**Background**

A network of hospital laboratories studies the treatment of heart rhythm disorders by remote control, with the physician away from the X-rays. It needs a bedside robot for cardiac electrophysiology that mounts on the angiography table and works a steerable sheath and the ablation catheter inside it. The console exists. Forty robots a year are built by a small precision machining workshop, which has no large moulds and two fitters.

**Goals**

- Feed each instrument 200 mm at 25 mm/s against 80 N.
- Turn each handle 150° either way, and its deflection knob 50° either way against the handle, at 150°/s and 1.2 N m. Know the roll within 2°.
- Bring 480 mm of sheath into the patient without either shaft buckling outside.
- Hold both instruments on one line, sloping 20° to 25°, with the robot's body above the puncture.
- Be set by hand over 350 mm along the table and 110 mm in height, and stay put without power against the feed.
- Let staff take over by hand, with the instruments still in the patient.
- Stop on obstacles. The stop button cuts the motor supply whatever the software does.

**Constraints**

- Table rail: 25 x 10 mm, its top 9 mm below the table surface, 600 mm between end stops.
- Further than 80 mm in from the table's edge, nothing lying on the table is thicker than 20 mm.
- At most 30 kg; isolated 24 V, 130 W, through one cable from the console.
- Handles: up to 0.3 kg, with round 22 mm necks on grip and knob, 234 mm apart (sheath) or 114 mm (catheter).
- Shafts: sheath 4 mm across and 1000 mm usable; catheter 2.7 mm and 1550 mm.
- Whatever touches the instruments is sterile. Saline and blood stay out of the drives.
- Leakage current to IEC 60601-1.

# The design

**What has to move, and what only has to hold**

During a procedure only six motions need power: feed, roll and deflection, for two instruments. Everything else is set once by hand and then must not move. So I put motors only at the instruments and make the rest a passive, lockable support.

For the feed I can drive the shaft with rollers or move the whole handle. With friction of 0.2 on both sides, rollers need 80 / (2 x 0.2) = 200 N of squeeze on a thin lined tube, and the handle would still have to follow. I move the handle, with its motors, on a linear rail.

Each drive becomes 450 mm long, plus an 8 mm bumper. Two in line on one carriage need a beam of about 1.1 m. When both 3.5 kg drives travel 200 mm, the moment at its single wrist changes by 7 x 9.81 x 0.2 = 14 N m. I give each drive its own arm instead, both from one column. The price is that two arms have to be aligned, on a mandrel.

**Standing on a table rail**

A 200 mm clamp hooks over the rail, which leaves 400 mm of slide between the end stops. A lever presses a brass jaw on the rail with 2.5 kN. With 0.2 on brass and 0.04 on the PTFE liner opposite, that holds about 600 N, against 160 N from both feeds. Two spring latches snap under the rail, so opening the lever frees the slide but not the robot. With both arms stretched to one side I estimate 255 N on one latch from weight alone. The feeds add to that, so the latches are still to be tested.

A flat frame spreads the load on the table top: 12 mm plate on 3 mm glides. The thicker brace ends 60 mm in from the edge.

The column is an 80 x 70 mm extruded section with a slot down its front. Two 15 mm profile rails guide the lift plate, and a Tr12 x 2 screw inside carries it. The lead angle is atan(2 / (π x 11)) = 3.3°, so it locks without a brake. The travel is 130 mm, which costs 65 turns of the knob.

**Arms that lock at any angle**

Shoulders and elbows turn about vertical axes, so on a level table weight doesn't drive them. Each is the same cartridge: a hollow stainless shaft, a 6905 and a 6004 bearing with centres 31.5 mm apart, and a slit brass collar between them. An arm of about 7.8 kg at a mean reach of 0.41 m gives 31 N m, or 1 kN on each bearing from weight alone.

A cam lever closes the collar with 4 kN. It pulls about as far from the axis as the collar's hinge lies on the other side, which roughly doubles the force on the shaft, and 2 x 4 kN x 0.2 x 25 mm gives 40 N m. The feed line passes over the pan axis, at most 210 + 32 + 250 + 42 = 534 mm from the shoulder. So 80 N asks up to 43 N m, and the collar holds with the line up to 0.5 m away.

The wrists stand 393 mm apart along the line, so the rear one sits 134 mm higher at 20° and 166 mm at 25°. With the shoulders 140 mm apart and a flatter upper link, the elbows differ by 102 mm, and the spring links make up the rest. Each spring link is an extruded channel that forms a parallelogram with a steel tie, which keeps the wrist level. A locking gas spring lies inside, with a 27.8 mm lever when level: 450 N x 27.8 mm = 12.5 N m. The load is about 4.75 kg x 9.81 x 0.25 m = 11.6 N m, so the drive floats when the valve is opened.

At the wrist, disc springs always drag on the pitch joint with about 10 N m. I estimate that the drive's weight needs at most 4.6 N m, so it can't drop when the lever opens. The lever raises the hold to about 45 N m, against 80 N x 0.168 m = 13 N m of feed.

**Feeding and turning a handle**

Each drive is built on an aluminium bed with a rail beneath. A Tr8 x 2 screw at 750 rpm gives 25 mm/s. Withdrawing at 25° adds 3.5 x 9.81 x sin 25° = 15 N of drive weight. At a screw efficiency of 0.37, 95 N needs 95 x 2 / (2π x 0.37) = 82 N mm; the gearmotor gives 90, before the gear pair's loss. A ring load cell behind the nut trips on obstacles.

Motors that ride on the rolling handle would wind their cables round it. I keep them still: one 50-tooth ring gear clamps round the grip's neck and another round the knob's, and the controller turns the knob's ring along with each roll. A motor of 1 N m at 44 rpm, through a 34-tooth pinion, gives 1.47 N m before losses and 180°/s. Magnets in the rings give the angle directly, so it isn't lost when a handle is lifted out.

Bare shafts would buckle between drive and patient. A telescopic guide carries the sheath from nose to puncture, and another carries the catheter between the drives. Both are bought sterile.

**Keeping liquid and germs apart**

A single-use cassette covers each deck and carries the drape. Its pinions lie in tubs that dip into dry wells. A tub's only opening to the robot is for a slotted shaft head, and a lip seal closes it. The cassette is laid on and slid 4 mm toward the motors. Sprung coupling tongues give way and then find their slots. For take-over, two caps snap off and the handle lifts out with its rings and guide.

**Forty a year**

Structural parts are milled, turned or laser-cut, mostly in 6061; column and spring links start as 6063 extrusions. Covers and cassettes are sintered PA12, since large moulds are out; walls of 1.5 to 3.5 mm and screw bosses are printed in one piece. Only the small silicone grip strips need a mould.

**Wires and stopping**

One 4 mm cable for each arm runs inside column, hollow shafts and links, then rolls in a loop under the bed. The stop button drops two force-guided relays in series in the motor supply. Limit sensors and nose bumpers bar the feed through gates ahead of the motor bridge, so a hung controller can't override them. Six bridges limited to 0.65 A, plus 0.53 A for logic and control, make 4.4 A, or 106 W.

**Putting it together**

The lift screw's bearings are pressed while an anvil backs them through the base plate; the rail clamp covers that hole, so it goes on after them. Arms follow, then the drives, each built on its own bed. For service the deck comes off in place; for the belly, the drive has to be unpinned from its fork first.

**Against the brief**

- Feed: travel missed as drawn, 155 of 200 mm. 80 N at 25 mm/s is to be tested, since the motor has less than a tenth in hand; if losses use that up, a stronger one must go in. The strokes share one line, so not every combination is free: the sheath drive can't back through the catheter drive. With 458 mm drives on wrists 393 mm apart, each gets 220 - (458 - 393) = 155 mm; for 200 mm the wrists must be set 438 mm apart, and the arms checked for clashes there.
- Rotation: angles and speed met by calculation for one motion at a time, with 180° and 60° either way and 180°/s. 1.2 N m isn't shown: at a friction of 0.2 the ring's journals take 63 N x 0.2 x 15 mm = 0.19 of the 1.47 N m, which leaves 0.08 for gears, seal and pinion. These losses have to be worked out. If both ask full torque at once, the roll motor may have to bear the sum, which it can't: it must be stronger, or the buyer rule that case out. The silicone's grip on the necks is to be tested.
- Roll within 2°: to be tested. I expect 1°, but each sensor also feels the other ring's magnet, so a drive's two sensors must be calibrated together. That leaves out the silicone's twist under torque, still to be calculated.
- Sheath length: met. 458 mm stays outside at full insertion, which leaves 542 mm. Guides carry both shafts outside, but for 55 mm of sheath between handle and guide; buckling under load is to be tested.
- Slope: met, 10° to 32°. At 20° the belly clears the puncture's level by 388 x sin 20° - 111 x cos 20° = 28 mm. Below 16° it sinks under it. One line: not shown; the mandrel isn't in the model yet, and the arms' sag needs a calculation.
- Hand setting: met, 400 and 130 mm.
- Holding without power: missed at full stretch, where 80 N asks 43 N m of a shoulder that holds 40. With the line up to 0.5 m from the shoulder it is met by calculation; the friction values and the gas spring's lock are to be tested. At the feed's 120 N peak a shoulder slips once the line lies more than 0.33 m away. Before release both shoulders need a larger cartridge with a stronger cam lever, to hold 120 N x 0.534 m = 64 N m even at the lowest friction measured; the lever will be harder to close. The elbows need it too: 120 N x 0.324 m = 39 N m leaves no margin. The model that follows still has the 4 kN levers, which hold only 40.
- Take-over by hand: met; every arm lock opens without power.
- Stopping: the button's circuit is met by design, the obstacle trip is to be tested.
- Rail, handles and shafts: met. The guides' narrowest tubes have bores of 4.5 and 3.5 mm, and a handle's 0.3 kg puts 3 N on two cradles. Thickness on the table: met, 15 mm.
- Mass: 26 kg estimated, to be weighed. Supply: met, 106 of 130 W, through one socket.
- Sterility, sealing and leakage current: to be tested.

Two weak spots remain. The parallelogram is only 28 mm high, so 0.15 mm of play lets the wrist nod 0.3°; unless the guides prove to bear that, its pins need closer fits. And the 6 mm pitch dowel may take half the clamp's torque: 22.5 N m / 11 mm = 2.05 kN, 12 mm out, is about 1160 MPa. A soft pin would bend, so this dowel is a hardened one; it must be hardened through, to 550 HV or about 1800 MPa.

design.py (build123d, millimetres) builds the pieces and their assembly, and ends with product, the parts list, where each made piece names the folder of its shop programs. Its other words: bodies: what moves as one, the first standing still; joins: how the copies of a body hold; joints: a tree, each at 0 in the pose drawn; flexible: thin and springy; stops: copies that meet at the end of a range; loops: pins that close a linkage; couples: gears, screws, belts and cables; springs: their two ends; cables: drawn only; order: each copy with the way it comes from, and how far; show: about six seconds of the product at work; stands: false if it is held, hung or bolted down; mounted: what a wall, door or bench holds; prop: only held or worked on; bends: pressed aside as the other moves; yearly: how many are made in a year; spec: the ratings, loads, sizes and flows of such a product; drives: what moves each axis; tools: tool points with their payload. Part 1 of 4:

FILE: design.py
"""Bedside manipulator of a cardiac electrophysiology robot: a column on the table's rail, two passive arms, two catheter drives."""
from collections import defaultdict
from math import acos, asin, atan2, cos, degrees, hypot, pi, radians, sin, tan

from build123d import *


# ---------------------------------------------------------------- screws and bearings
PITCH = {3: 0.5, 4: 0.7, 5: 0.8, 6: 1, 8: 1.25, 10: 1.5, 16: 2}
CLEAR = {3: 3.4, 4: 4.5, 6: 6.6, 8: 9, 10: 11}
SPOT = {3: 6, 4: 8, 6: 11, 8: 14}  # counterbores
CAP_HEAD = {3: (5.5, 2.5), 4: (7, 3), 6: (10, 5), 8: (13, 6)}  # ISO 4762: diameter, key
BUTTON_HEAD = {3: (5.7, 1.65, 2), 4: (7.6, 2.2, 2.5)}  # ISO 7380: diameter, height, key
B6004, B6905, B608, B686 = (20, 42, 12), (25, 42, 9), (8, 22, 7), (6, 13, 5)  # bore, outside, width
RAIL_W, RAIL_H, RAIL_PITCH, RAIL_END, RAIL_GRIP = 15, 10, 40, 10, 5.5  # MGN15 profile rail
BLOCK_L, BLOCK_W, BLOCK_H, BLOCK_HOLES, BLOCK_THREAD = 59, 32, 16, 12.5, 4  # MGN15H block
PRESS = 0.02  # seats of pressed dowels and outer rings are this much under size (N7 to P7), half of it for the smallest bearings
SLIP = 0.02  # seats that are put together by hand are this much over size (G7)
PRINT_HOLE, PRINT_SPOT = {3: 3.8, 4: 5}, 6.6  # screw holes and M3 counterbores in the sintered covers

# ---------------------------------------------------------------- table, base and column
TABLE_Z, TABLE_X, TABLE_Y = 67, (-1150, 400), (-740, -45)
SIDE_RAIL_Y, SIDE_RAIL_Z, SIDE_RAIL_HALF = (-15, -5), (33, 58), 320  # 25 x 10 table rail
SIDE_RAIL_MID = sum(SIDE_RAIL_Z) / 2
BASE_TRAVEL, RAIL_PLAY, LINER_T = 200, 0.1, 0.5
FOOT_T, FOOT_Y, FOOT_HALF, FOOT_BAR = 12, (-415, -50), (190, 42), 42
GLIDE_H, GLIDES = 3, [(-150, -392), (150, -392)]  # screwed out until the foot bears on the table at hand
FOOT_Z = TABLE_Z + GLIDE_H
BASE_Z, BASE_T = FOOT_Z + FOOT_T, 14
CLAMP_HALF, CLAMP_SEAT, CLAMP_WING, CLAMP_BACK, CLAMP_LOW = 100, 60, TABLE_Z - 1, 25, 15
CLAMP_SCREWS = [(x, y) for x in (-50, 50) for y in (0, 17)]
GROOVE_Y, GROOVE_TOP = (SIDE_RAIL_Y[0] - RAIL_PLAY - LINER_T, SIDE_RAIL_Y[1] + RAIL_PLAY + LINER_T), SIDE_RAIL_Z[1] + LINER_T
HOOK_T, HOOK_Z, HOOK_LEAD = 6, SIDE_RAIL_Z[1] - 7, 2  # the hook ends above the rail's posts
JAW_HALF, JAW_T, JAW_PLAY, JAW_Z = 20, 10, 0.5, (43, BASE_Z - 0.5)
JAW_Y = SIDE_RAIL_Y[1] + JAW_T / 2
CLAMP_STUD, CLAMP_STUD_Z, CLAMP_DROOP = 25, 53, 25  # the lever's stud presses opposite the hook
LATCH_X, LATCH_THREAD, LATCH_D, LATCH_REACH, LATCH_STROKE, LATCH_GAP = 82, 16, 10, 6, 8, 0.3  # each bolt reaches so far under the rail
LATCH_Z = SIDE_RAIL_Z[0] - LATCH_GAP - LATCH_D / 2
COLUMN_Z, COLUMN_H, COLUMN_X, COLUMN_Y, COLUMN_R = BASE_Z + BASE_T, 444, 40, 35, 10
COLUMN_WALL, COLUMN_LIP, COLUMN_SLOT = 5, 10, 12
FLUTE_Y, FLUTE_W, FLUTE_DEPTH = (-14, 4), 5, 1.5  # along both flanks of the column
COLUMN_TOP = COLUMN_Z + COLUMN_H
COLUMN_SCREWS = [(x, y) for x in (-32, 32) for y in (-30, 27)]
COLUMN_PORT, PORT_D = 30, 22  # height of the cable hole, and its size for a grommet
BRACE_HALF, BRACE_FRONT, BRACE_H, BRACE_SEAT = 32, -105, 46, 20
BRACE_BOLTS, BRACE_SCREWS = (-90, -62), (-22, 22)
BRACE_SLOTS, BRACE_SLOT_W, BRACE_SLOT_DEPTH = [((-92, 11), (-80, 27)), ((-52, 11), (-52, 35))], 10, 3
CAP_H, CAP_EDGE, CAP_RIDGE, CAP_EAVES, CAP_SEAT = 20, 4, (-8, 22), (9, 14), 7
KNOB_D, KNOB_H, KNOB_FLUTES, KNOB_FLUTE_D = 26, 25, 8, 6
SHROUD_Z, SHROUD_WALL, SHROUD_SCREWS = 62, 3, (40, 130)
SHROUD_ROWS = [(225, 64, -28, 185, 40), (250, 63, -26, 178, 40), (280, 60, -16, 148, 38), (310, 53, 4, 100, 30), (335, 45, 22, 52, 10)]  # z, half width, front, back, corner
SHROUD_X, SHROUD_FRONT, SHROUD_BACK, SHROUD_R = SHROUD_ROWS[0][1:]
ON_BUTTON, STOP_BUTTON_Z, RESET_Z, SOCKET_Z = (-8, 116), 196, 158, 125
TRAY_Y, TRAY_T, TRAY_HALF, TRAY_H, TRAY_FOOT, TRAY_PORT = 75, 2, 50, 130, 30, 22
TRAY_SCREWS = [(-35, 20), (35, 20)]
TRAY_TIES, TIE_HOLE = [(x, TRAY_PORT + z) for x in (-20, 20) for z in (-5, 5)], 3  # for the cable ties that relieve the plugs
POWER_BOARD, POWER_HOLES, POWER_Z = (96, 86), [(x, y) for x in (-43, 43) for y in (-38, 38)], 82
POWER_PLUGS = {"supply": (-38, 18), "on": (-38, -14), "reset": (38, -28), "stop": (-14, 36), "computer": (20, 36), "arm": ((11, -34), (-11, -34))}
BOARD_T, STANDOFF_H = 1.6, 6

# ---------------------------------------------------------------- lift
LIFT_RANGE, LIFT_LEAD, LIFT_SCREW_Y = (-20, 110), 2, 8
LIFT_END_ROOM = 1  # the screw stands on its lower bearing, and its thread ends so far below the cap
LIFT_RAIL_X, LIFT_RAIL_Z, LIFT_RAIL_L = 26, 159, 380
PLATE_BACK, PLATE_T, PLATE_HALF = -COLUMN_Y - BLOCK_H, 10, 44
PLATE_FRONT = PLATE_BACK - PLATE_T
PLATE_Z = (COLUMN_Z + BRACE_H - LIFT_RANGE[0], COLUMN_TOP - LIFT_RANGE[1])
LIFT_BLOCK_Z = (268, 398)
BLOCK_SPOT = 3.5  # counterbores of the blocks' screws
HOLDER_Z, HOLDER_H, HOLDER_SCREWS, LIFT_NUT_HOLES = 250, 30, (7, 23), 13

# ---------------------------------------------------------------- arms
SHOULDER_Y, BRACKET_TOPS = -105, (226, 366)
HUB_R, HUB_DEPTH, HUB_CAVITY = 29, 56, 37
BRACKET_NECK = PLATE_FRONT - SHOULDER_Y
BRACKET_SCREWS, BRACKET_EAR = [(y, z) for y in (-36, 36) for z in (-10, -46)], 10
PIVOT_GAP, FLANGE_TOP, FLANGE_R, FLANGE_PCR, SPIGOT_D, SHAFT_BORE = 0.5, 8, 28.5, 17.5, 20, 11
LOCK_W, LOCK_D, LOCK_RELIEF, LOCKNUT_H = 21, B6004[1] - 0.2, 33, 6  # the slit collar between a pivot's bearings
LOCK_X, LOCK_SEAT, LOCK_NOTCH, LOCK_SPACER, LOCK_PORT, LOCK_STUD, ANCHOR_D, SLIT = -16.2, 7, 5.2, 22, 11, 40, 6, 2
LOCK_Z = -PIVOT_GAP - B6905[2] - LOCK_W / 2
PIVOT_SEAT = PIVOT_GAP + B6905[2] + LOCK_W + B6004[2]
SHOULDER_LEVER, ELBOW_LEVERS, LEVER_DROOP = -1, (-1, 1), 40  # the side of each pivot's cam lever is the far one
STOP_R, STOP_D, STOP_PLAY, STOP_DEPTH, STOP_SEAT, PIVOT_SWING = 25, 5, 0.4, 4, 12, 135
SHOULDER_PINS = ((25, -45), (45, -25))  # lower and upper arm: 200 degrees each
FLANGE_SCREWS = [(FLANGE_PCR * cos(radians(a)), FLANGE_PCR * sin(radians(a))) for a in range(30, 360, 60)]
CAP_SCREW_Y, CAP_T, CAP_DISH, CABLE_SLOT = 22, 2.5, 9, 9
LINK_L, LINK_RISES, LINK_HUB_H, LINK_HALF, LINK_WAIST, LINK_EDGE = 210, (130, 92), 48, 21, 16, 4
LINK_TOP_KNEES, LINK_LOW_KNEE, LINK_COVER_SCREW = (28, 172), 50, (37, 12)
LINK_POCKET_HALF, LINK_POCKET_DEPTH, LINK_PORT = 15, 38, 22
KNUCKLE_R, KNUCKLE_H, KNUCKLE_DOME, KNUCKLE_FACE, KNUCKLE_LEDGE, KNUCKLE_PORT = 28, 84, 20, 15, 16, 10
PIVOT_X, PIVOT_Z, TIE_DROP, TONGUE_HALF, EAR_R = 32, 62, 28, 17, 9.5
SPRING_L, SPRING_HALF, SPRING_WALL, SPRING_TOP, SPRING_LOW, SPRING_ROOF = 250, 25, 4.5, 15, -39, 4
SPRING_RANGE = (-30, 20)  # degrees above level
MAIN_PIN, TIE_PIN, BUSH_D, BUSH_FLANGE = 10, 8, 13, 16
BUSH_BORE = MAIN_PIN + 0.1  # before the bush is pressed in, which closes it
GAS_PIN, GAS_D, GAS_EYE, GAS_TUBE, GAS_SPACER = (180, -4), 19, 12, 134, 14
GAS_LEVER_X, GAS_LEVER_DROP = 25, 29
TIE_T, TIE_HALF, TIE_LOW, TIE_EAR, TIE_WEB = 2, 19.4, -12, 7, 22
TIE_NOTCH = (16, 6)  # length and half width, for the gas spring's hand lever
PAN_X, PAN_LUG, PAN_PIN, PAN_SWING, PAN_STOP_R, PAN_STOP_DEPTH = 42, (-21, -5), 16, 75, 14, 3.5
PAN_NOSE, PAN_LOCK_X, PAN_STUD, PAN_PLAY, PAN_CROSS_Z, PAN_DROOP = 23, 13.5, 30, 0.3, 7, 10
WRIST_DROP, WASHER_T, PAN_WASHER = 3, 1, 22
FORK_L, FORK_TAIL, FORK_TAIL_R, BARREL_R, BARREL_HALF = 64, (-1, 13), 18, 22, 25
PITCH_PIN, PITCH_HEAD, PITCH_STOP_R, PITCH_RANGE = 12, 32, 11, (10, 32)
PITCH_DOWEL = 6  # ends the pitch's travel, and keeps the pin's head from turning
DISC_SPRING, DISC_FITTED = (11.2, 22.5, 1.25), 1.4  # DIN 2093 A22.5, 1.75 high when free: 1.8 kN as fitted
DRAG_NUT_H, CUP_D, CUP_H, CUP_BORE, CUP_FLOOR = 6, 30, 15, 24, 3.5

# ---------------------------------------------------------------- drives: x runs rearward along the catheter, from the tail's seam
DRIVE_PITCH, DRIVE_AT, DRIVE_STEP = 17, (-414, -350, 572), 464
SADDLE_AT, SADDLE_ENDS, SADDLE_DROP = (-99, -170), (-290, -70), 168
RINGS = (((-253, -1), (-19, -1)), ((-305, 1), (-191, 1)))  # knob ring and roll ring of each drive: place, and the side of its motor, toward which the cassette slides home
BED_X, BED_HALF, BED_Z = (-330, 2), 46, (-73, -65)
COVER_WALL, BAND_WALL, DECK_Z = 2.5, 3.5, -28
BED_RAIL_L = 300
BLOCK_Z = BED_Z[0] - BLOCK_H
BLADE_HALF, SADDLE_HALF, SADDLE_T, LUG_X = 5, 22, 10.5, 10
BLADE_TIES = [(-3, 62), (11, 62)]  # for the cable tie at the head of the groove
FEED_Y, FEED_Z, FEED_LEAD, FEED_TEETH = 34, -87, 2, 34
MODULE, RING_TEETH, PINION_TEETH, BACKLASH, GEAR_W, GEAR_HUB = 1, 50, 34, 0.08, 8, (16, 7)
RING_MOTOR_Z, FEED_MOTOR_Z = -MODULE * (RING_TEETH + PINION_TEETH) / 2, FEED_Z + MODULE * FEED_TEETH
MOTOR_D, MOTOR_PILOT, MOTOR_SHAFT, MOTOR_SHAFT_L, MOTOR_HOLES, MOTOR_EARS = 22, 10, 6, 25, 9, 15
FEED_MOTOR_L, RING_MOTOR_L, RING_PILOT = 58, 65, 16  # with gearheads of two and of three stages
END_T, END_SCREWS, TAIL_SCREWS = 10, (-30, 5), (-52, -85)
SUPPORT_L, SUPPORT_HALF = 14, 12
SUPPORT_SCREWS = [(BED_X[0] + 4.5, FEED_Y + y) for y in (-8, 8)]
CELL_D, CELL_T, CELL_HOLES, NUT_FLANGE = 22, 8, 8, 3.5
BUFFER_D, BUFFER_Y, OVERRUN = 8, -12, 1  # the block meets a buffer so far beyond each end of the stroke
SADDLE_STOPS = (SADDLE_ENDS[0] - OVERRUN, SADDLE_ENDS[1] + OVERRUN)
BUFFER_X = (SADDLE_STOPS[0] - (BLOCK_L + BUFFER_D) / 2, SADDLE_STOPS[1] + (BLOCK_L + BUFFER_D) / 2)
FLAG_HALF, FLAG_Y, FLAG_TOP = 19, (-20, -17), BED_Z[0] - 1  # the saddle's flag reaches the middle of a limit sensor at each end of the stroke
SENSOR_HALF, SENSOR_GAP, SENSOR_PORTS = 4, 1, (-304, -44)
SENSORS = [(x + way * FLAG_HALF, FLAG_Y[0] - SENSOR_GAP - SENSOR_HALF) for x, way in zip(SADDLE_ENDS, (-1, 1))]
RING_JOURNAL, RING_SHOULDER, RING_END, RING_HUB_R, RING_HUB = 15, (19, 5), 10, 23, (-24, -10.5)  # the shoulder's radius and half width
RING_SCREW_Y, RING_SCREW_Z, RING_STEP, RING_DOWEL = 19, -17, (4, 14.6), 3
NECK_D, GRIP_BORE, GRIP_W, GRIP_T = 22, 24.5, 12, 1.5  # a handle's round neck, and the seat of the rubber strip that grips it
CRADLE_HALF, CRADLE_Y, CRADLE_TOP, CRADLE_PLAY, RUNNING = 9.6, 29.5, 6, (0.5, 0.2), 0.25  # the knob's ring floats, and the roll ring takes the thrust
GRIP_KEY_D, GRIP_KEY_R = 5, 13.5  # the strip's two beads
GRIP_KEYS = [(GRIP_KEY_R * cos(radians(a)), GRIP_KEY_R * sin(radians(a))) for a in (-30, 30)]
MAGNET, POTTING = (23, 32, 7), 0.1  # the split ring magnet in each ring gear: bore, outside, width
CHAMBER_R, TUB_R, TUB_WALL = MODULE * (RING_TEETH / 2 + 2), MODULE * (PINION_TEETH / 2 + 1.6), 1.5
CATCH_HALF, CATCH_T, CATCH_Z, CATCH_BARB = 7, 2.4, -11, 0.7
CASSETTE_T, CASSETTE_RIM, CASSETTE_SCREW = 2, 2, (-21, 31.5)  # its screws stand so far ahead of each ring, and aside
CASSETTE_TOP = DECK_Z + CASSETTE_T
CASSETTE_SLIDE, TUB_HALF, TUB_FACE = 4, GEAR_W / 2 + 0.4, 11.2
SEAL, SEAL_X = (6, 10, 2), 5.3  # the lip seal in each tub: bore, outside, width, and its shoulder
SEAL_LIP = 5.2  # its free bore, so that the lip follows the shaft through the play of its journals
PINION_SHAFT, PINION_SHAFT_END, COUPLING_D, COUPLING_HEAD = 5, -7.4, 12, (7.9, 12.1)
TONGUE_T, TONGUE_L, TONGUE_LEAD, SLOT_W, SLOT_LEAD = 3, 3, 0.6, 3.05, 0.4
DOG_D, DOG_FLOAT, DOG_WEB, DOG_FLANGE, DOG_L, DOG_TRAVEL = 10.6, 0.8, 1.7, (1.9, 3.1), 8.4, 3.5  # the dog's lengths run from the root of its tongue
DOG_WIRE, DOG_SPRING_D, DOG_COILS, DOG_SPRING_FREE = 0.7, 13.2, 3, 20  # 4 N as fitted
WELL_X, WELL_Y, WELL_FLOOR, WELL_LIP = (-CRADLE_HALF - CASSETTE_SLIDE - 0.3, COUPLING_HEAD[1] + 0.3), TUB_R + TUB_WALL + 0.5, -63, 1
PEDESTAL_X, PEDESTAL_HALF, PEDESTAL_FLANGE, PEDESTAL_TOP, LEG_X, LEG_SCREW_Y = (-18.5, 27), 22.6, 26, -32, 21, 17.5
GASKET_T, PILOT_H, ANGLE_D, ANGLE_T, ANGLE_SEAT = 2, 2, 16, 5, 3.4
DOG_SPRING_L = PEDESTAL_X[1] - PILOT_H - COUPLING_HEAD[1] - DOG_FLANGE[1]
DRIVE_BOARD, DRIVE_BOARD_AT = (90, 88), (-117, 0)
DRIVE_BOARD_HOLES = [(x, y) for x in (-40, 0, 40) for y in (-19, 19)]
DRIVE_PLUGS = {"arm": (-30, -39), "cell": (-11, -39), "sensors": ((2, -39), (14, -39)), "key": (27, -39), "bumper": (-8, -29), "angles": ((-31, -29), (-19, -29)), "motors": ((-26, 39), (0, 39), (26, 39))}
BED_PORT = (-212, -36)
BAND_ROWS = [(-108, 54, -362, 0, 44), (-97, 59, -374, 0, 48), (-79, 60, -378, 0, 49), (-61, 59, -376, 0, 48), (-50, 56, -371, 0, 46)]  # z, half width, nose, rear, corner
BAND_LOW, BAND_NOSE = BAND_ROWS[0][0], BAND_ROWS[2][2]
DECK_ROWS = [BAND_ROWS[-1], (-31, 42, -368, 0, 34), (DECK_Z, 38, -365, 0, 30)]
BELLY_RIM = [BAND_ROWS[0], (-111, 53, -361, 0, 43)]
BELLY_ROWS = ([*BELLY_RIM, (-120, 47, -288, 0, 38), (-130, 38, -196, -34, 30), (-134, 32, -165, -45, 26)],
              [*BELLY_RIM, (-120, 47, -359, 0, 38), (-130, 38, -354, -34, 30), (-134, 32, -346, -45, 26)])
TAIL_ROWS = [(0, 60, -118, DECK_Z), (20, 59, -112, -15), (42, 56, -105, -5), (62, 48, -97, -6), (72, 37, -88, -16)]  # x, half width, bottom, top
TAIL_TROUGH, FLUSH_X, FLUSH_R = 19, 14, 15  # the sheath's flush port lies over the tail, and ends so far from the axis
TAIL_BOWL, BOWL_R = (0, 6, 24, 42), FLUSH_R + 19  # the trough widens there, so that the flush line can turn and wind round the valve at any roll
PANEL_X, PANEL_Z, PANEL_Y, RELEASE_X = (-252, -46), (-95, -66), 57, (-36, -20)
BUMPER_HALF, BUMPER_Z, BUMPER_T = 18, (-91, -67), 8  # on each nose; it meets the other drive 4.5 before the catheter's telescope is shut
DECK_SCREWS = [(x, y) for x in (-290, -64) for y in (-32, 32)]
BELLY_SCREWS = [(-346, -14), (-346, 14), (-20, -44), (-20, 44)]
TAB_HALF, TAB_T = 7.5, 3.5
SLOT_X, SLOT_HALF = (SADDLE_ENDS[0] - SADDLE_HALF - 3, SADDLE_ENDS[1] + SADDLE_HALF + 3), BLADE_HALF + 0.7  # in the belly, for the saddle's blade
BRUSH_Z, BRUSH_W, BRUSH_T = -113, 10, 1
GUIDE_X, GUIDE_POST, GUIDE_PEG, CLIP_WALL, CLIP_BARB = (-376, -348), -360, (6, 10, 4), 1.5, 0.3
SPOOL_D, SPOOL_FLANGE, SPOOL_X = 9, (13, 2), GUIDE_X[1] + 2.2  # a telescope's hub, and its rear face
TUBE_D, TUBE_WALL, TUBE_LIP, TUBE_COLLAR = 8, 0.25, 2, 4  # each stage of a telescope is 1 thinner than the last
TELESCOPES = ((3, 120, 10), (4, 63, 2.5))  # sliding stages, the length of each, and how far each stands drawn out
GUIDE_TIP, GUIDE_WING, GUIDE_EYES = -778, (22, 8, 2), 8  # the guide's tip lies 388 or more ahead of the belly, which so stays above the puncture from 17 degrees of pitch on
SHEATH_D, SHEATH_BORE, CATHETER_D = 4, 2.9, 2.7
GRIP_D, RELIEF_L, VALVE_X, VALVE_NECK, VALVE_FLANGE = 34, 38, 36.7, 10, (14, 3)  # the sheath's valve ends at x

# ---------------------------------------------------------------- features
X, Y, Z = Vector(1, 0, 0), Vector(0, 1, 0), Vector(0, 0, 1)
HOLES = []  # the hole table of the piece last built, for the machines


def point(axis, at, u, v):
    """Sketch coordinates are (y, z) across X, (x, z) across Y and (x, y) across Z."""
    return Vector(*{"X": (at, u, v), "Y": (u, at, v), "Z": (u, v, at)}[axis])


def sketch(axis, at, corners):
    """A face through corners; a third number rounds that corner."""
    spots, legs = [point(axis, at, *c[:2]) for c in corners], []
    for k, corner in enumerate(corners):
        here, r = spots[k], corner[2] if len(corner) > 2 else 0
        if not r:
            legs.append((here, None, here))
            continue
        back, on = (spots[k - 1] - here).normalized(), (spots[(k + 1) % len(spots)] - here).normalized()
        half = acos(back.dot(on)) / 2
        legs.append((here + back * (r / tan(half)), here + (back + on).normalized() * (r / sin(half) - r), here + on * (r / tan(half))))
    edges = []
    for (start, middle, end), following in zip(legs, legs[1:] + legs[:1]):
        if middle is not None:
            edges.append(Edge.make_three_point_arc(start, middle, end))
        if (following[0] - end).length > 1e-5:
            edges.append(Edge.make_line(end, following[0]))
    return Face(Wire(edges))


def box(u0, u1, v0, v1, r=0):
    return [(u0, v0, r), (u1, v0, r), (u1, v1, r), (u0, v1, r)]


def mirrored(half):
    """An outline from its half on the positive side of u = 0."""
    return [*half, *[(-c[0], *c[1:]) for c in reversed(half)]]


def pad(axis, start, end, corners, mode=Mode.ADD):
    extrude(sketch(axis, start, corners), end - start, dir=point(axis, 1, 0, 0), mode=mode)


def pocket(axis, start, end, corners):
    pad(axis, start, end, corners, Mode.SUBTRACT)


def boss(axis, start, end, d, centres=((0, 0),), mode=Mode.ADD):
    way = point(axis, 1, 0, 0)
    extrude([Face(Wire.make_circle(d / 2, Plane(point(axis, start, *c), z_dir=way))) for c in centres], end - start, dir=way, mode=mode)


def recess(axis, start, end, d, centres=((0, 0),)):
    boss(axis, start, end, d, centres, Mode.SUBTRACT)


def turned(profile):
    """Revolves (radius, z) about Z."""
    revolve(sketch("Y", 0, profile), Axis.Z)


def arc_slot(plane, r, middle, swing, depth, dowel=STOP_D):
    """The slot in which a stop dowel on radius r swings either way from the middle angle."""
    swing -= degrees(STOP_PLAY / 2 / r)
    with BuildSketch(plane) as slot:
        with BuildLine(mode=Mode.PRIVATE) as path:
            CenterArc((0, 0), r, middle - swing, 2 * swing)
        SlotArc(path.edges()[0], dowel + STOP_PLAY)
    extrude(slot.sketch, depth, dir=plane.z_dir, mode=Mode.SUBTRACT)


def holes(kind, d, spots, way, depth, through=False, spot=0):
    """Holes that enter at spots and run along way: drill, clear (for a screw of size d, with a counterbore spot deep), tap, ream or bore."""
    r, mouth = (CLEAR[d] if kind == "clear" else d) / 2, {"ream": 0.3, "bore": 0.5}.get(kind, 0)
    if spot:
        profile = [(0, 0), (SPOT[d] / 2, 0), (SPOT[d] / 2, spot), (r, spot)]
    else:
        profile = [(0, 0), (r + mouth, 0), (r, mouth)] if mouth else [(0, 0), (r, 0)]
    core, below = {"tap": ((d - PITCH.get(d, 0)) / 2, 3 * PITCH.get(d, 0)), "ream": (r - 0.1, 1)}.get(kind, (r, 0))
    profile.append((r, depth))
    if through or kind == "bore":
        profile.append((0, depth))
    else:
        profile += [(core, depth), (core, depth + below)] * bool(below) + [(0, depth + below + core * tan(radians(20)))]
    tool = Solid.revolve(sketch("Y", 0, profile), 360, Axis.Z)
    add([Plane(at, z_dir=way).location * tool for at in spots], mode=Mode.SUBTRACT)
    HOLES.extend(dict(kind=kind, size=d, d=2 * r, at=tuple(Vector(at)), way=tuple(way), depth=depth, through=through, below=below, mouth=mouth, spot=(SPOT[d], spot) if spot else None) for at in spots)


def teeth(count):
    """Involute spur teeth, 20 degrees, one centred on +x."""
    pitch_r = MODULE * count / 2
    base_r, root_r, tip_r = pitch_r * cos(radians(20)), pitch_r - 1.25 * MODULE, pitch_r + MODULE
    involute = lambda r: tan(a := acos(min(base_r / r, 1))) - a
    half = lambda r: (pi * MODULE / 2 - BACKLASH) / 2 / pitch_r + involute(pitch_r) - involute(r)
    edges = []
    for k in range(count):
        at = lambda r, side, turn=k: Vector(r * cos(a := 2 * pi * turn / count + side * half(r)), r * sin(a))
        edges += [Edge.make_three_point_arc(at(root_r, -1), at(pitch_r, -1), at(tip_r, -1)), Edge.make_three_point_arc(at(tip_r, -1), at(tip_r, 0), at(tip_r, 1)),
                  Edge.make_three_point_arc(at(tip_r, 1), at(pitch_r, 1), at(root_r, 1)), Edge.make_line(at(root_r, 1), at(root_r, -1, k + 1))]
    return Pos(0, 0, -GEAR_W / 2) * Face(Wire(edges))


# ---------------------------------------------------------------- base and column
FOOT_OUTLINE = mirrored([(FOOT_HALF[0], FOOT_Y[0], 25), (FOOT_HALF[1], FOOT_Y[1], 10)])
FOOT_WINDOW = mirrored([(FOOT_HALF[0] - 1.5 * FOOT_BAR, FOOT_Y[0] + FOOT_BAR, 15), (32, FOOT_Y[1] - 2 * FOOT_BAR, 15)])


def make_foot_frame():
    with BuildPart() as part:
        pad("Z", 0, FOOT_T, FOOT_OUTLINE)
        pocket("Z", 0, FOOT_T, FOOT_WINDOW)
        holes("tap", 8, [(x, y, FOOT_T) for x, y in [(0, y) for y in BRACE_BOLTS] + GLIDES], -Z, FOOT_T, through=True)
    return part.part


def make_base_plate():
    half, front, back = SHROUD_X - SHROUD_WALL, SHROUD_FRONT + SHROUD_WALL + 7, SHROUD_BACK - SHROUD_WALL - 0.5
    with BuildPart() as part:
        pad("Z", 0, BASE_T, mirrored([(COLUMN_X, BRACE_FRONT, 12), (COLUMN_X, front, 6.5), (half, front, 5), (half, back, SHROUD_R - 2)]))
        pocket("Z", 0, BASE_T, box(-42, 42, 112, 162, 14))  # lightening window
        holes("clear", 6, [(x, y, 0) for x, y in COLUMN_SCREWS], Z, BASE_T, through=True, spot=6.5)
        holes("clear", 8, [(x, y, BASE_T) for x, y in CLAMP_SCREWS + [(0, y) for y in BRACE_BOLTS]], -Z, BASE_T, through=True)
        holes("drill", 16, [(0, LIFT_SCREW_Y, BASE_T)], -Z, BASE_T, through=True)
        holes("bore", B608[1] - PRESS, [(0, LIFT_SCREW_Y, BASE_T)], -Z, B608[2])
        holes("tap", 4, [(x, TRAY_Y + y, BASE_T) for x, y in TRAY_SCREWS], -Z, BASE_T, through=True)
        for side in (-1, 1):
            holes("tap", 4, [(side * half, y, BASE_T / 2) for y in SHROUD_SCREWS], X * -side, 12)
    return part.part


def make_rail_clamp():
    """Hooks from above over the 25 x 10 table rail, anywhere along it, and the two latches in its legs snap under the rail.
    The lever frees only the slide; the robot lifts off once both latches are pulled as well."""
    (near, far), front, leg, slot = GROOVE_Y, GROOVE_Y[0] - HOOK_T, 2 * LATCH_X - CLAMP_HALF, JAW_T / 2 + JAW_PLAY
    with BuildPart() as part:
        pad("Y", front, CLAMP_BACK, mirrored([(leg, SIDE_RAIL_Z[0], 9), (leg, CLAMP_LOW, 6), (CLAMP_HALF, CLAMP_LOW, 6), (CLAMP_HALF, CLAMP_WING, 6), (CLAMP_SEAT, CLAMP_WING, 9), (CLAMP_SEAT, BASE_Z)]))
        pocket("X", -CLAMP_HALF, CLAMP_HALF, [(front, CLAMP_LOW), (front, HOOK_Z), (near - HOOK_LEAD, HOOK_Z), (near, HOOK_Z + HOOK_LEAD), (near, GROOVE_TOP), (far, GROOVE_TOP),
                                              (far, CLAMP_LOW + HOOK_LEAD), (far + HOOK_LEAD, CLAMP_LOW)])
        pocket("Z", JAW_Z[0], BASE_Z, box(-JAW_HALF - JAW_PLAY, JAW_HALF + JAW_PLAY, JAW_Y - slot, JAW_Y + slot, slot))
        holes("tap", 10, [(0, CLAMP_BACK, CLAMP_STUD_Z)], -Y, CLAMP_BACK - JAW_Y - slot, through=True)
        holes("tap", LATCH_THREAD, [(x, CLAMP_BACK, LATCH_Z) for x in (-LATCH_X, LATCH_X)], -Y, CLAMP_BACK - far, through=True)
        holes("tap", 8, [(x, y, BASE_Z) for x, y in CLAMP_SCREWS], -Z, 19)
    return part.part


def make_clamp_jaw():
    """Shut in the clamp's slot by the base plate, so that it can only move toward the rail, which it squeezes against the hook with 2.5 kN."""
    r = JAW_T / 2
    with BuildPart() as part:
        pad("Z", 0, JAW_Z[1] - JAW_Z[0], box(-JAW_HALF, JAW_HALF, -r, r, r))
        pocket("X", -JAW_HALF, JAW_HALF, [(-r, 0), (HOOK_LEAD - r, 0), (-r, HOOK_LEAD)])
    return part.part


COLUMN_FLANK = [(COLUMN_X - depth, y + side * (FLUTE_W / 2 - depth / 2)) for y in reversed(FLUTE_Y) for side, depth in ((1, 0), (1, FLUTE_DEPTH), (-1, FLUTE_DEPTH), (-1, 0))]
COLUMN_SECTION = mirrored([(COLUMN_X, COLUMN_Y, COLUMN_R), *COLUMN_FLANK, (COLUMN_X, -COLUMN_Y, 2), (COLUMN_SLOT, -COLUMN_Y, 1), (COLUMN_SLOT, COLUMN_LIP - COLUMN_Y, 1),
                           (COLUMN_X - COLUMN_WALL, COLUMN_LIP - COLUMN_Y, 3), (COLUMN_X - COLUMN_WALL, 15, 3), (20, COLUMN_Y - COLUMN_WALL, 3)])


def rail_holes(length):
    return range(RAIL_END, length, RAIL_PITCH)


def make_column():
    with BuildPart() as part:
        pad("Z", 0, COLUMN_H, COLUMN_SECTION)
        holes("tap", 6, [(x, y, 0) for x, y in COLUMN_SCREWS], Z, 16)
        holes("tap", 6, [(x, y, COLUMN_H) for x, y in COLUMN_SCREWS], -Z, 16)
        holes("tap", 3, [(side * LIFT_RAIL_X, -COLUMN_Y, LIFT_RAIL_Z - COLUMN_Z + z) for side in (-1, 1) for z in rail_holes(LIFT_RAIL_L)], Y, COLUMN_LIP, through=True)
        holes("tap", 6, [(x, -COLUMN_Y, BRACE_SEAT) for x in BRACE_SCREWS], Y, COLUMN_LIP, through=True)
        holes("drill", PORT_D, [(0, COLUMN_Y, COLUMN_PORT)], -Y, COLUMN_WALL, through=True)
    return part.part


def make_column_brace():
    depth = -COLUMN_Y - BRACE_FRONT
    with BuildPart() as part:
        pad("X", -BRACE_HALF, BRACE_HALF, [(-COLUMN_Y, 0), (-COLUMN_Y, BRACE_H), (-72, BRACE_H, 10), (BRACE_FRONT, 30, 6), (BRACE_FRONT, 0)])
        with BuildSketch(Plane.YZ.offset(-BRACE_HALF), Plane.YZ.offset(BRACE_HALF - BRACE_SLOT_DEPTH)) as slots:
            for start, end in BRACE_SLOTS:
                SlotCenterPoint((Vector(start) + Vector(end)) / 2, end, BRACE_SLOT_W)
        extrude(slots.sketch, BRACE_SLOT_DEPTH, dir=X, mode=Mode.SUBTRACT)
        holes("clear", 8, [(0, y, BRACE_H) for y in BRACE_BOLTS], -Z, BRACE_H, through=True, spot=BRACE_H - BRACE_SEAT)
        holes("clear", 6, [(x, BRACE_FRONT, BRACE_SEAT) for x in BRACE_SCREWS], Y, depth, through=True, spot=depth - 16)
    return part.part


def round_top(part, radius):
    """Rounds the edges between a piece's upright walls and the faces that look up."""
    walls = [f for f in part.faces() if abs(f.normal_at().Z) < 1e-6]
    fillet([e for f in part.faces() if f.normal_at().Z > 0.1 for e in f.edges() if any(e in w.edges() for w in walls)], radius)


def make_column_cap():
    front, back = PLATE_FRONT - 1, COLUMN_Y + 1
    with BuildPart() as part:
        pad("Z", 0, CAP_H, box(-COLUMN_X, COLUMN_X, PLATE_FRONT, COLUMN_Y, COLUMN_R))
        pad("X", -COLUMN_X - 1, COLUMN_X + 1, [(front, 0), (back, 0), (back, CAP_EAVES[1]), (CAP_RIDGE[1], CAP_H, 10), (CAP_RIDGE[0], CAP_H, 25), (front, CAP_EAVES[0])], Mode.INTERSECT)
        round_top(part, CAP_EDGE)
        holes("clear", 6, [(x, y, CAP_H) for x, y in COLUMN_SCREWS], -Z, CAP_H, through=True, spot=CAP_H - CAP_SEAT)
        holes("drill", 16, [(0, LIFT_SCREW_Y, 0)], Z, CAP_H, through=True)
        holes("bore", B608[1] - PRESS, [(0, LIFT_SCREW_Y, 0)], Z, B608[2] + 0.2)
    return part.part


KNOB_PROFILE = [(KNOB_D / 2 - 4.5, 0), (KNOB_D / 2 - 4, 0.5), (KNOB_D / 2 - 4, 8), (KNOB_D / 2, 12), (KNOB_D / 2, KNOB_H - 2), (KNOB_D / 2 - 2, KNOB_H)]


def make_lift_knob():
    with BuildPart() as part:
        turned([(0, 0), *KNOB_PROFILE, (0, KNOB_H)])
        recess("Z", 0, KNOB_H, KNOB_FLUTE_D, [(p.position.X, p.position.Y) for p in PolarLocations(KNOB_D / 2 + 1.5, KNOB_FLUTES)])
        holes("ream", B608[0], [(0, 0, 0)], Z, 18)
        holes("tap", 4, [(KNOB_D / 2 - 4, 0, 4.5)], -X, 6, through=True)
    return part.part


def block_holes(u, v):
    return [(u + a, v + b) for a in (-BLOCK_HOLES, BLOCK_HOLES) for b in (-BLOCK_HOLES, BLOCK_HOLES)]


PLATE_BLOCK_SCREWS = [p for side in (-1, 1) for z in LIFT_BLOCK_Z for p in block_holes(side * LIFT_RAIL_X, z)]
PLATE_BRACKET_SCREWS = [(x, top + z) for top in BRACKET_TOPS for x, z in BRACKET_SCREWS]


def make_lift_plate():
    low = PLATE_Z[0]
    with BuildPart() as part:
        pad("Y", -PLATE_T, 0, box(-PLATE_HALF, PLATE_HALF, 0, PLATE_Z[1] - low, 6))
        for top in BRACKET_TOPS:
            pocket("Y", -PLATE_T, 0, box(-7, 7, top - HUB_DEPTH - 3 - low, top - HUB_DEPTH + 15 - low, 7))  # cable way
        holes("clear", 3, [(x, -PLATE_T, z - low) for x, z in PLATE_BLOCK_SCREWS], Y, PLATE_T, through=True, spot=BLOCK_SPOT)
        holes("clear", 6, [(0, -PLATE_T, HOLDER_Z + z - low) for z in HOLDER_SCREWS], Y, PLATE_T, through=True, spot=6)
        holes("tap", 6, [(x, -PLATE_T, z - low) for x, z in PLATE_BRACKET_SCREWS], Y, PLATE_T, through=True)
    return part.part


def make_nut_holder():
    """About the lift screw's axis; its neck reaches between the lift blocks and through the column's slot."""
    neck, front = LIFT_RAIL_X - BLOCK_W / 2 - 1, PLATE_BACK - LIFT_SCREW_Y
    with BuildPart() as part:
        pad("Z", 0, HOLDER_H, mirrored([(neck, front), (neck, -24, 7), (18, -14, 7), (18, 18, 16)]))
        holes("drill", 18, [(0, 0, 0)], Z, HOLDER_H, through=True)
        holes("tap", 4, [(x, 0, 0) for x in (-LIFT_NUT_HOLES, LIFT_NUT_HOLES)], Z, 10)
        holes("tap", 6, [(0, front, z) for z in HOLDER_SCREWS], Y, 15)
    return part.part


def shroud_body(wall):
    plans = [(z - wall * (k == len(SHROUD_ROWS) - 1), mirrored([(half - wall, front + wall, 8 - wall), (half - wall, back - wall * (1 + k / 4), r - wall)]))
             for k, (z, half, front, back, r) in enumerate(SHROUD_ROWS)]
    with BuildPart() as body:
        loft([sketch("Z", z, plan) for z, plan in plans])
        pad("Z", SHROUD_Z - wall, *plans[0])
    return body.part


def make_shroud():
    with BuildPart() as part:
        add(shroud_body(0))
        add(shroud_body(SHROUD_WALL), mode=Mode.SUBTRACT)
        pocket("Z", SHROUD_Z, COLUMN_TOP, mirrored([(COLUMN_X + 0.6, -60), (COLUMN_X + 0.6, COLUMN_Y + 0.6, COLUMN_R)]))
        pocket("X", -SHROUD_X, SHROUD_X, box(-60, CLAMP_BACK + 2, SHROUD_Z, BASE_Z))  # clears the rail clamp
        recess("X", -SHROUD_X, SHROUD_X, PRINT_HOLE[4], [(y, BASE_Z + BASE_T / 2) for y in SHROUD_SCREWS])
        recess("X", 0, SHROUD_X, 16.4, [ON_BUTTON])
        recess("Y", SHROUD_BACK - 10, SHROUD_BACK, 22.4, [(0, STOP_BUTTON_Z), (0, SOCKET_Z)])
        recess("Y", SHROUD_BACK - 10, SHROUD_BACK, 16.4, [(0, RESET_Z)])
        for z in range(150, 215, 12):  # vents on the head side
            pocket("X", -SHROUD_X, -SHROUD_X + SHROUD_WALL, box(70, 130, z, z + 3, 1.5))
    return part.part


def make_board_tray():
    with BuildPart() as part:
        pad("X", -TRAY_HALF, TRAY_HALF, [(0, 0, 2 * TRAY_T), (TRAY_FOOT, 0), (TRAY_FOOT, TRAY_T), (TRAY_T, TRAY_T, TRAY_T), (TRAY_T, TRAY_H), (0, TRAY_H)])
        recess("Z", 0, TRAY_T, CLEAR[4], TRAY_SCREWS)
        recess("Y", 0, TRAY_T, CLEAR[3], [(x, POWER_Z + z) for x, z in POWER_HOLES])
        recess("Y", 0, TRAY_T, PORT_D, [(0, TRAY_PORT)])
        recess("Y", 0, TRAY_T, TIE_HOLE, TRAY_TIES)
    return part.part


def bare_board(size, screws):
    with BuildPart() as part:
        pad("Z", 0, BOARD_T, box(-size[0] / 2, size[0] / 2, -size[1] / 2, size[1] / 2))
        recess("Z", 0, BOARD_T, 3.2, screws)
    return part.part


def make_power_board():
    return bare_board(POWER_BOARD, POWER_HOLES)


# ---------------------------------------------------------------- shoulders and elbows
SHAFT_END, SHAFT_MOUTH = -PIVOT_SEAT - LOCKNUT_H - 1.5, 1
DRUM_R, DRUM_L, DRUM_TOP, SHAFT_SHOULDER = B6905[0] / 2 - 0.02, 15, -PIVOT_GAP - B6905[2], 13.5
DRUM_END = DRUM_TOP - DRUM_L
SHAFT_PROFILE = [(9.2, SHAFT_END), (10, SHAFT_END + 0.8), (10, -PIVOT_SEAT), (9.2, -PIVOT_SEAT), (9.2, 2 - PIVOT_SEAT), (9.6, 2 - PIVOT_SEAT), (B6004[0] / 2, 3 - PIVOT_SEAT), (B6004[0] / 2, DRUM_END),
                 (DRUM_R - 0.5, DRUM_END), (DRUM_R, DRUM_END + 0.5), (DRUM_R, DRUM_TOP), (B6905[0] / 2, DRUM_TOP + 0.5), (B6905[0] / 2, -PIVOT_GAP),
                 (SHAFT_SHOULDER, -PIVOT_GAP), (SHAFT_SHOULDER, PIVOT_GAP), (FLANGE_R - 0.3, PIVOT_GAP), (FLANGE_R, PIVOT_GAP + 0.3), (FLANGE_R, FLANGE_TOP - 0.5), (FLANGE_R - 0.5, FLANGE_TOP),
                 (SPIGOT_D / 2 - 0.02, FLANGE_TOP), (SPIGOT_D / 2 - 0.02, FLANGE_TOP + 2.5), (SPIGOT_D / 2 - 0.5, FLANGE_TOP + 3)]


def make_pivot_shaft():
    """z = 0 is the housing's top face; the lock collar grips the drum between the bearing seats. The nut on the M20 x 1 end takes up the bearings' play."""
    with BuildPart() as part:
        turned([(0, SHAFT_END), *SHAFT_PROFILE, (0, FLANGE_TOP + 3)])
        holes("drill", SHAFT_BORE, [(0, 0, SHAFT_END)], Z, FLANGE_TOP + 3 - SHAFT_END, through=True)
        chamfer([e for e in part.edges().filter_by(GeomType.CIRCLE) if abs(e.radius - SHAFT_BORE / 2) < 0.01], SHAFT_MOUTH)  # the cables bend over these edges
        holes("clear", 4, [(x, y, PIVOT_GAP) for x, y in FLANGE_SCREWS], Z, FLANGE_TOP - PIVOT_GAP, through=True, spot=4.5)
        arc_slot(Plane.XY.offset(PIVOT_GAP), STOP_R, 180, PIVOT_SWING, STOP_DEPTH)
    return part.part


def make_lock_collar():
    """Spaces the outer rings of a pivot's bearings. The cam lever's 4 kN across its slit hold the shaft at any angle, with about 40 N m."""
    r, half = LOCK_D / 2, LOCK_W / 2
    with BuildPart() as part:
        boss("Z", -half, half, LOCK_D)
        for start in (-half, half - 0.5):
            recess("Z", start, start + 0.5, LOCK_RELIEF)
        holes("bore", B6905[0], [(0, 0, half - 0.5)], -Z, 2 * half - 1, through=True)
        for start in (-r, LOCK_SEAT):
            pocket("Y", start, start + r - LOCK_SEAT, [(-r - 1, -LOCK_NOTCH), (LOCK_X + LOCK_NOTCH, -LOCK_NOTCH, LOCK_NOTCH), (LOCK_X + LOCK_NOTCH, LOCK_NOTCH, LOCK_NOTCH), (-r - 1, LOCK_NOTCH)])
        holes("drill", 6.2, [(LOCK_X, -LOCK_SEAT, 0)], Y, LOCK_SEAT - SLIT / 2, through=True)
        holes("tap", 6, [(LOCK_X, LOCK_SEAT, 0)], -Y, LOCK_SEAT + 1, through=True)
        holes("ream", ANCHOR_D + SLIP, [(0, r, 0)], -Y, r - 12, through=True)
        pocket("Z", -half, half, box(-r, 0, -SLIT / 2, SLIT / 2))
    return part.part


def stop_pin_at(angle):
    return -STOP_R * cos(radians(angle)), -STOP_R * sin(radians(angle))

def pivot_housing(x, top, pins, side):
    """The seat of a pivot's bearings and lock, with its stop dowels, the way in for the cam lever on one side, the collar's anchor on the other, and the screws of its cap."""
    recess("Z", top - HUB_DEPTH, top, HUB_CAVITY, [(x, 0)])
    holes("bore", B6004[1] + SLIP, [(x, 0, top)], -Z, PIVOT_SEAT)
    holes("ream", STOP_D - PRESS, [(x + u, v, top) for u, v in map(stop_pin_at, pins)], -Z, STOP_SEAT)
    holes("tap", 3, [(x, y, top - HUB_DEPTH) for y in (-CAP_SCREW_Y, CAP_SCREW_Y)], Z, 7)
    holes("drill", LOCK_PORT, [(x + LOCK_X, side * HUB_R, top + LOCK_Z)], Y * -side, LOCK_STUD + 1)
    holes("ream", ANCHOR_D - PRESS, [(x, -side * HUB_R, top + LOCK_Z)], Y * side, 10, through=True)


def flange_seat(depth):
    """The underside that a pivot shaft is screwed to, with room for the cables."""
    holes("bore", SPIGOT_D, [(0, 0, 0)], Z, depth)
    holes("tap", 4, [(x, y, 0) for x, y in FLANGE_SCREWS], Z, 11)


def make_shoulder_bracket():
    ear = BRACKET_EAR - BRACKET_NECK
    flank = [(-BRACKET_NECK, PLATE_HALF, 0), (ear, PLATE_HALF, 2), (ear, 23, 7), (0, 23, 0)]
    with BuildPart() as part:
        pad("Z", -HUB_DEPTH, 0, [*flank, *[(x, -y, r) for x, y, r in reversed(flank)]])
        boss("Z", -HUB_DEPTH, 0, 2 * HUB_R)
        fillet([e for e in part.edges().filter_by(Axis.Z) if -HUB_R < e.center().X < 0], 7)
        pocket("Z", -HUB_DEPTH, -HUB_DEPTH + CABLE_SLOT, box(-BRACKET_NECK, 0, -CABLE_SLOT / 2, CABLE_SLOT / 2))
        pivot_housing(0, 0, SHOULDER_PINS[0] + SHOULDER_PINS[1], SHOULDER_LEVER)
        holes("clear", 6, [(-BRACKET_NECK, y, z) for y, z in BRACKET_SCREWS], X, BRACKET_EAR, through=True)
    return part.part


def dish(x, top):
    """The rounded cap under a pivot, in which the cables turn up into the shaft."""
    r, low = HUB_R - 2, top - CAP_DISH
    revolve(Pos(x, 0, 0) * sketch("Y", 0, [(0, top), (r, top), (r, top - CAP_T - 1), (r - 9, low, 8), (0, low)]), Axis((x, 0, 0), Z))
    recess("Z", low + 2, top, 30, [(x, 0)])
    screws = [(x, -CAP_SCREW_Y), (x, CAP_SCREW_Y)]
    recess("Z", low, top, PRINT_HOLE[3], screws)
    recess("Z", low, top - CAP_T, PRINT_SPOT, screws)


def make_bracket_cap():
    with BuildPart() as part:
        pad("Z", -CAP_T, 0, box(-BRACKET_NECK + 0.5, -15, -14, 14, 2))
        dish(0, 0)
    return part.part


def link_slope(rise):
    return atan2(rise - LINK_HUB_H, LINK_TOP_KNEES[1] - LINK_TOP_KNEES[0])


def link_underside(rise, drop=0):
    """The lower edge of a link's side view, or a line so far below it."""
    low, shift = rise - HUB_DEPTH, drop * tan(link_slope(rise) / 2)
    return [(-2 * HUB_R, -drop), (LINK_LOW_KNEE + shift, -drop, 25 + drop), (LINK_LOW_KNEE + low / tan(link_slope(rise)) + shift, low - drop, 25 - drop), (LINK_L + 2 * HUB_R, low - drop)]


def link_plan():
    r, half = HUB_R, LINK_HALF
    hub = r * tan(atan2(r - half, LINK_WAIST) / 2)
    edge = [(-r, r, r), (hub, r, r), (hub + LINK_WAIST, half, 30), (LINK_L - hub - LINK_WAIST, half, 30), (LINK_L - hub, r, r), (LINK_L + r, r, r)]
    return [*edge, *[(x, -y, r) for x, y, r in reversed(edge)]]


def link_pocket(rise):
    """The frame of the hollow in a link's slanted underside, z into the link, and its length."""
    slope = link_slope(rise)
    return Plane((LINK_LOW_KNEE, 0, 0), x_dir=(cos(slope), 0, sin(slope)), z_dir=(-sin(slope), 0, cos(slope))), (rise - HUB_DEPTH) / sin(slope)


def link_slots(rise):
    """The cable slots from the hollow to both hubs: from, to, and the height of the roof."""
    return [(0, LINK_LOW_KNEE + 24, LINK_PORT), (LINK_LOW_KNEE + (link_pocket(rise)[1] - 30) * cos(link_slope(rise)), LINK_L, rise - HUB_DEPTH + 10)]


def rising_link(rise, side):
    """From the shoulder's axis to the elbow's; z = 0 lies on the shoulder's flange."""
    frame, length = link_pocket(rise)
    with BuildPart() as part:
        pad("Z", 0, rise, link_plan())
        pad("Y", -HUB_R - 1, HUB_R + 1, [*link_underside(rise), (LINK_L + 2 * HUB_R, rise), (LINK_TOP_KNEES[1], rise, 25), (LINK_TOP_KNEES[0], LINK_HUB_H, 25), (-2 * HUB_R, LINK_HUB_H)], Mode.INTERSECT)
        round_top(part, LINK_EDGE)
        extrude(frame * sketch("Z", -10, box(6, length - 6, -LINK_POCKET_HALF, LINK_POCKET_HALF, 8)), LINK_POCKET_DEPTH + 10, dir=frame.z_dir, mode=Mode.SUBTRACT)
        for start, end, roof in link_slots(rise):
            pocket("Z", 0, roof, box(start, end, -CABLE_SLOT / 2, CABLE_SLOT / 2, CABLE_SLOT / 2))
        flange_seat(LINK_PORT)
        pivot_housing(LINK_L, rise, [0], side)
        holes("tap", 3, [(LINK_COVER_SCREW[0], y * LINK_COVER_SCREW[1], 0) for y in (-1, 1)], Z, 7)
    return part.part


def make_lower_link():
    return rising_link(LINK_RISES[0], ELBOW_LEVERS[0])


def make_upper_link():
    return rising_link(LINK_RISES[1], ELBOW_LEVERS[1])


def link_cover(rise):
    with BuildPart() as part:
        pad("Y", -HUB_R, HUB_R, [*link_underside(rise), *reversed(link_underside(rise, CAP_T))])
        pad("Z", -CAP_T, rise, box(FLANGE_R + 2, LINK_L - 15, 2 - LINK_HALF, LINK_HALF - 2, 4), Mode.INTERSECT)
        dish(LINK_L, rise - HUB_DEPTH)
        recess("Z", -CAP_T, 1, PRINT_HOLE[3], [(LINK_COVER_SCREW[0], side * LINK_COVER_SCREW[1]) for side in (-1, 1)])
    return part.part


def make_lower_link_cover():
    return link_cover(LINK_RISES[0])


def make_upper_link_cover():
    return link_cover(LINK_RISES[1])


# ---------------------------------------------------------------- spring links and wrists
def make_knuckle():
    front, top, tie_z = PIVOT_X + EAR_R, PIVOT_Z + EAR_R + 1, PIVOT_Z - TIE_DROP
    fall = radians(SPRING_RANGE[1] + 4)  # behind the upper ear, for the link's roof
    crest = PIVOT_Z + EAR_R * tan(pi / 4 + fall / 2)
    with BuildPart() as part:
        boss("Z", 0, KNUCKLE_H, 2 * KNUCKLE_R)
        fillet(part.edges().filter_by(GeomType.CIRCLE).sort_by(Axis.Z)[-1], KNUCKLE_DOME)
        pad("Y", -TONGUE_HALF, TONGUE_HALF, [(0, KNUCKLE_LEDGE), (KNUCKLE_R + 2, KNUCKLE_LEDGE), (front, tie_z - 6, EAR_R), (front, top), (KNUCKLE_FACE + 5, top), (0, tie_z)])
        pocket("Y", -TONGUE_HALF, TONGUE_HALF, [(KNUCKLE_FACE, crest - (front - KNUCKLE_FACE) * tan(fall), 3.2), (front, crest, EAR_R), (front, tie_z), (front + 1, tie_z), (front + 1, KNUCKLE_H + 1), (KNUCKLE_FACE, KNUCKLE_H + 1)])
        for start in (-KNUCKLE_R, TONGUE_HALF):
            pocket("Y", start, start + KNUCKLE_R - TONGUE_HALF, [(KNUCKLE_FACE, KNUCKLE_LEDGE, 6.5), (front, KNUCKLE_LEDGE), (front, KNUCKLE_H + 1), (KNUCKLE_FACE, KNUCKLE_H + 1)])
        pocket("X", PIVOT_X - 11, front, box(-GAS_EYE / 2 - 0.2, GAS_EYE / 2 + 0.2, KNUCKLE_LEDGE + 2, PIVOT_Z - 7, 5))  # for the gas spring's eye
        flange_seat(54)
        holes("drill", KNUCKLE_PORT, [(0, 0, KNUCKLE_H)], -Z, KNUCKLE_H - 54, through=True)  # to help the cable round the corner
        holes("drill", 10, [(PIVOT_X - 11, 0, PIVOT_Z - 13)], -X, PIVOT_X - 18, through=True)  # cable way
        holes("ream", MAIN_PIN - PRESS, [(PIVOT_X, -TONGUE_HALF, PIVOT_Z)], Y, 2 * TONGUE_HALF, through=True)
        holes("ream", TIE_PIN - PRESS, [(PIVOT_X, -TONGUE_HALF, tie_z)], Y, 2 * TONGUE_HALF, through=True)
    return part.part


SPRING_SECTION = mirrored([(SPRING_HALF, SPRING_TOP, 7), (SPRING_HALF, SPRING_LOW, 1), (SPRING_HALF - SPRING_WALL, SPRING_LOW, 1), (SPRING_HALF - SPRING_WALL, SPRING_TOP - SPRING_ROOF, 2.5)])


def make_spring_link():
    """About its pivot on the knuckle."""
    r, lean = SPRING_TOP, radians(34)
    corner, foot = r * tan(pi / 4 + lean / 2), -r / cos(lean) - SPRING_LOW * tan(lean)
    with BuildPart() as part:
        pad("X", -r, SPRING_L + r, SPRING_SECTION)
        pad("Y", -SPRING_HALF - 1, SPRING_HALF + 1, [(-corner, r, r), (foot, SPRING_LOW, 6), (SPRING_L - foot, SPRING_LOW, 6), (SPRING_L + corner, r, r)], Mode.INTERSECT)
        pocket("Z", 0, r, box(SPRING_L - 8, SPRING_L + 2 * r, -6, 6, 6))  # cable notch
        holes("ream", BUSH_D, [(x, -SPRING_HALF, 0) for x in (0, SPRING_L)], Y, 2 * SPRING_HALF, through=True)
        holes("ream", TIE_PIN - PRESS, [(GAS_PIN[0], -SPRING_HALF, GAS_PIN[1])], Y, 2 * SPRING_HALF, through=True)
    return part.part


BUSH_COLLAR = SPRING_HALF - SPRING_WALL - TONGUE_HALF - 0.2
BUSH_PROFILE = [(BUSH_D / 2 - 0.3, -SPRING_WALL), (BUSH_D / 2 + 0.02, 0.6 - SPRING_WALL), (BUSH_D / 2 + 0.02, 0), (BUSH_FLANGE / 2, 0), (BUSH_FLANGE / 2, BUSH_COLLAR)]


def make_link_bush():
    with BuildPart() as part:
        turned([(0, -SPRING_WALL), *BUSH_PROFILE, (0, BUSH_COLLAR)])
        holes("ream", BUSH_BORE, [(0, 0, -SPRING_WALL)], Z, SPRING_WALL + BUSH_COLLAR, through=True)
    return part.part


def make_tie_channel():
    inner, floor = TIE_HALF - TIE_T, TIE_LOW + TIE_T
    with BuildPart() as part:
        pad("X", TIE_WEB, SPRING_L - TIE_WEB, mirrored([(TIE_HALF, TIE_LOW, 2 * TIE_T), (TIE_HALF, 0), (inner, 0), (inner, floor, TIE_T)]))
        for start in (-TIE_HALF, inner):
            pad("Y", start, start + TIE_T, box(-TIE_EAR, SPRING_L + TIE_EAR, -TIE_EAR, TIE_EAR, TIE_EAR))
        pocket("Z", TIE_LOW, floor, box(TIE_WEB, TIE_WEB + TIE_NOTCH[0], -TIE_NOTCH[1], TIE_NOTCH[1]))
        holes("ream", TIE_PIN + 0.03, [(x, -TIE_HALF, 0) for x in (0, SPRING_L)], Y, 2 * TIE_HALF, through=True)
    return part.part


def make_wrist_block():
    """About the spring link's front pivot. Its lug is slit, and a cam lever draws it shut on the pan pin, with about 30 N m."""
    low, front, r, lock = -TIE_DROP - EAR_R, PAN_X + PAN_NOSE, TONGUE_HALF, sum(PAN_LUG) / 2
    with BuildPart() as part:
        pad("Y", -r, r, [(-EAR_R, EAR_R, EAR_R), (-EAR_R, low, EAR_R), (EAR_R, low, EAR_R), (EAR_R, PAN_LUG[0], 6.5), (front, PAN_LUG[0]), (front, PAN_LUG[1]), (EAR_R, PAN_LUG[1], 5), (EAR_R, EAR_R, EAR_R)])
        pad("Z", low, EAR_R, [(-EAR_R, -r), (front, -r, 2), (front, r, 2), (-EAR_R, r)], Mode.INTERSECT)
        pocket("X", -EAR_R, PAN_X, box(-6, 6, PAN_LUG[1], EAR_R))  # the cable rides over the pin
        holes("ream", MAIN_PIN - PRESS, [(0, -r, 0)], Y, 2 * r, through=True)
        holes("ream", TIE_PIN - PRESS, [(0, -r, -TIE_DROP)], Y, 2 * r, through=True)
        holes("ream", PAN_PIN + 2, [(PAN_X, 0, PAN_LUG[1])], -Z, PAN_LUG[1] - PAN_LUG[0], through=True)
        holes("ream", STOP_D - PRESS, [(PAN_X - PAN_STOP_R, 0, PAN_LUG[1])], -Z, STOP_SEAT)
        holes("clear", 6, [(PAN_X + PAN_LOCK_X, -r, lock)], Y, r - SLIT / 2 + 0.5)
        holes("tap", 6, [(PAN_X + PAN_LOCK_X, r, lock)], -Y, r + 1, through=True)
        pocket("Z", *PAN_LUG, box(PAN_X, front, -SLIT / 2, SLIT / 2))
    return part.part
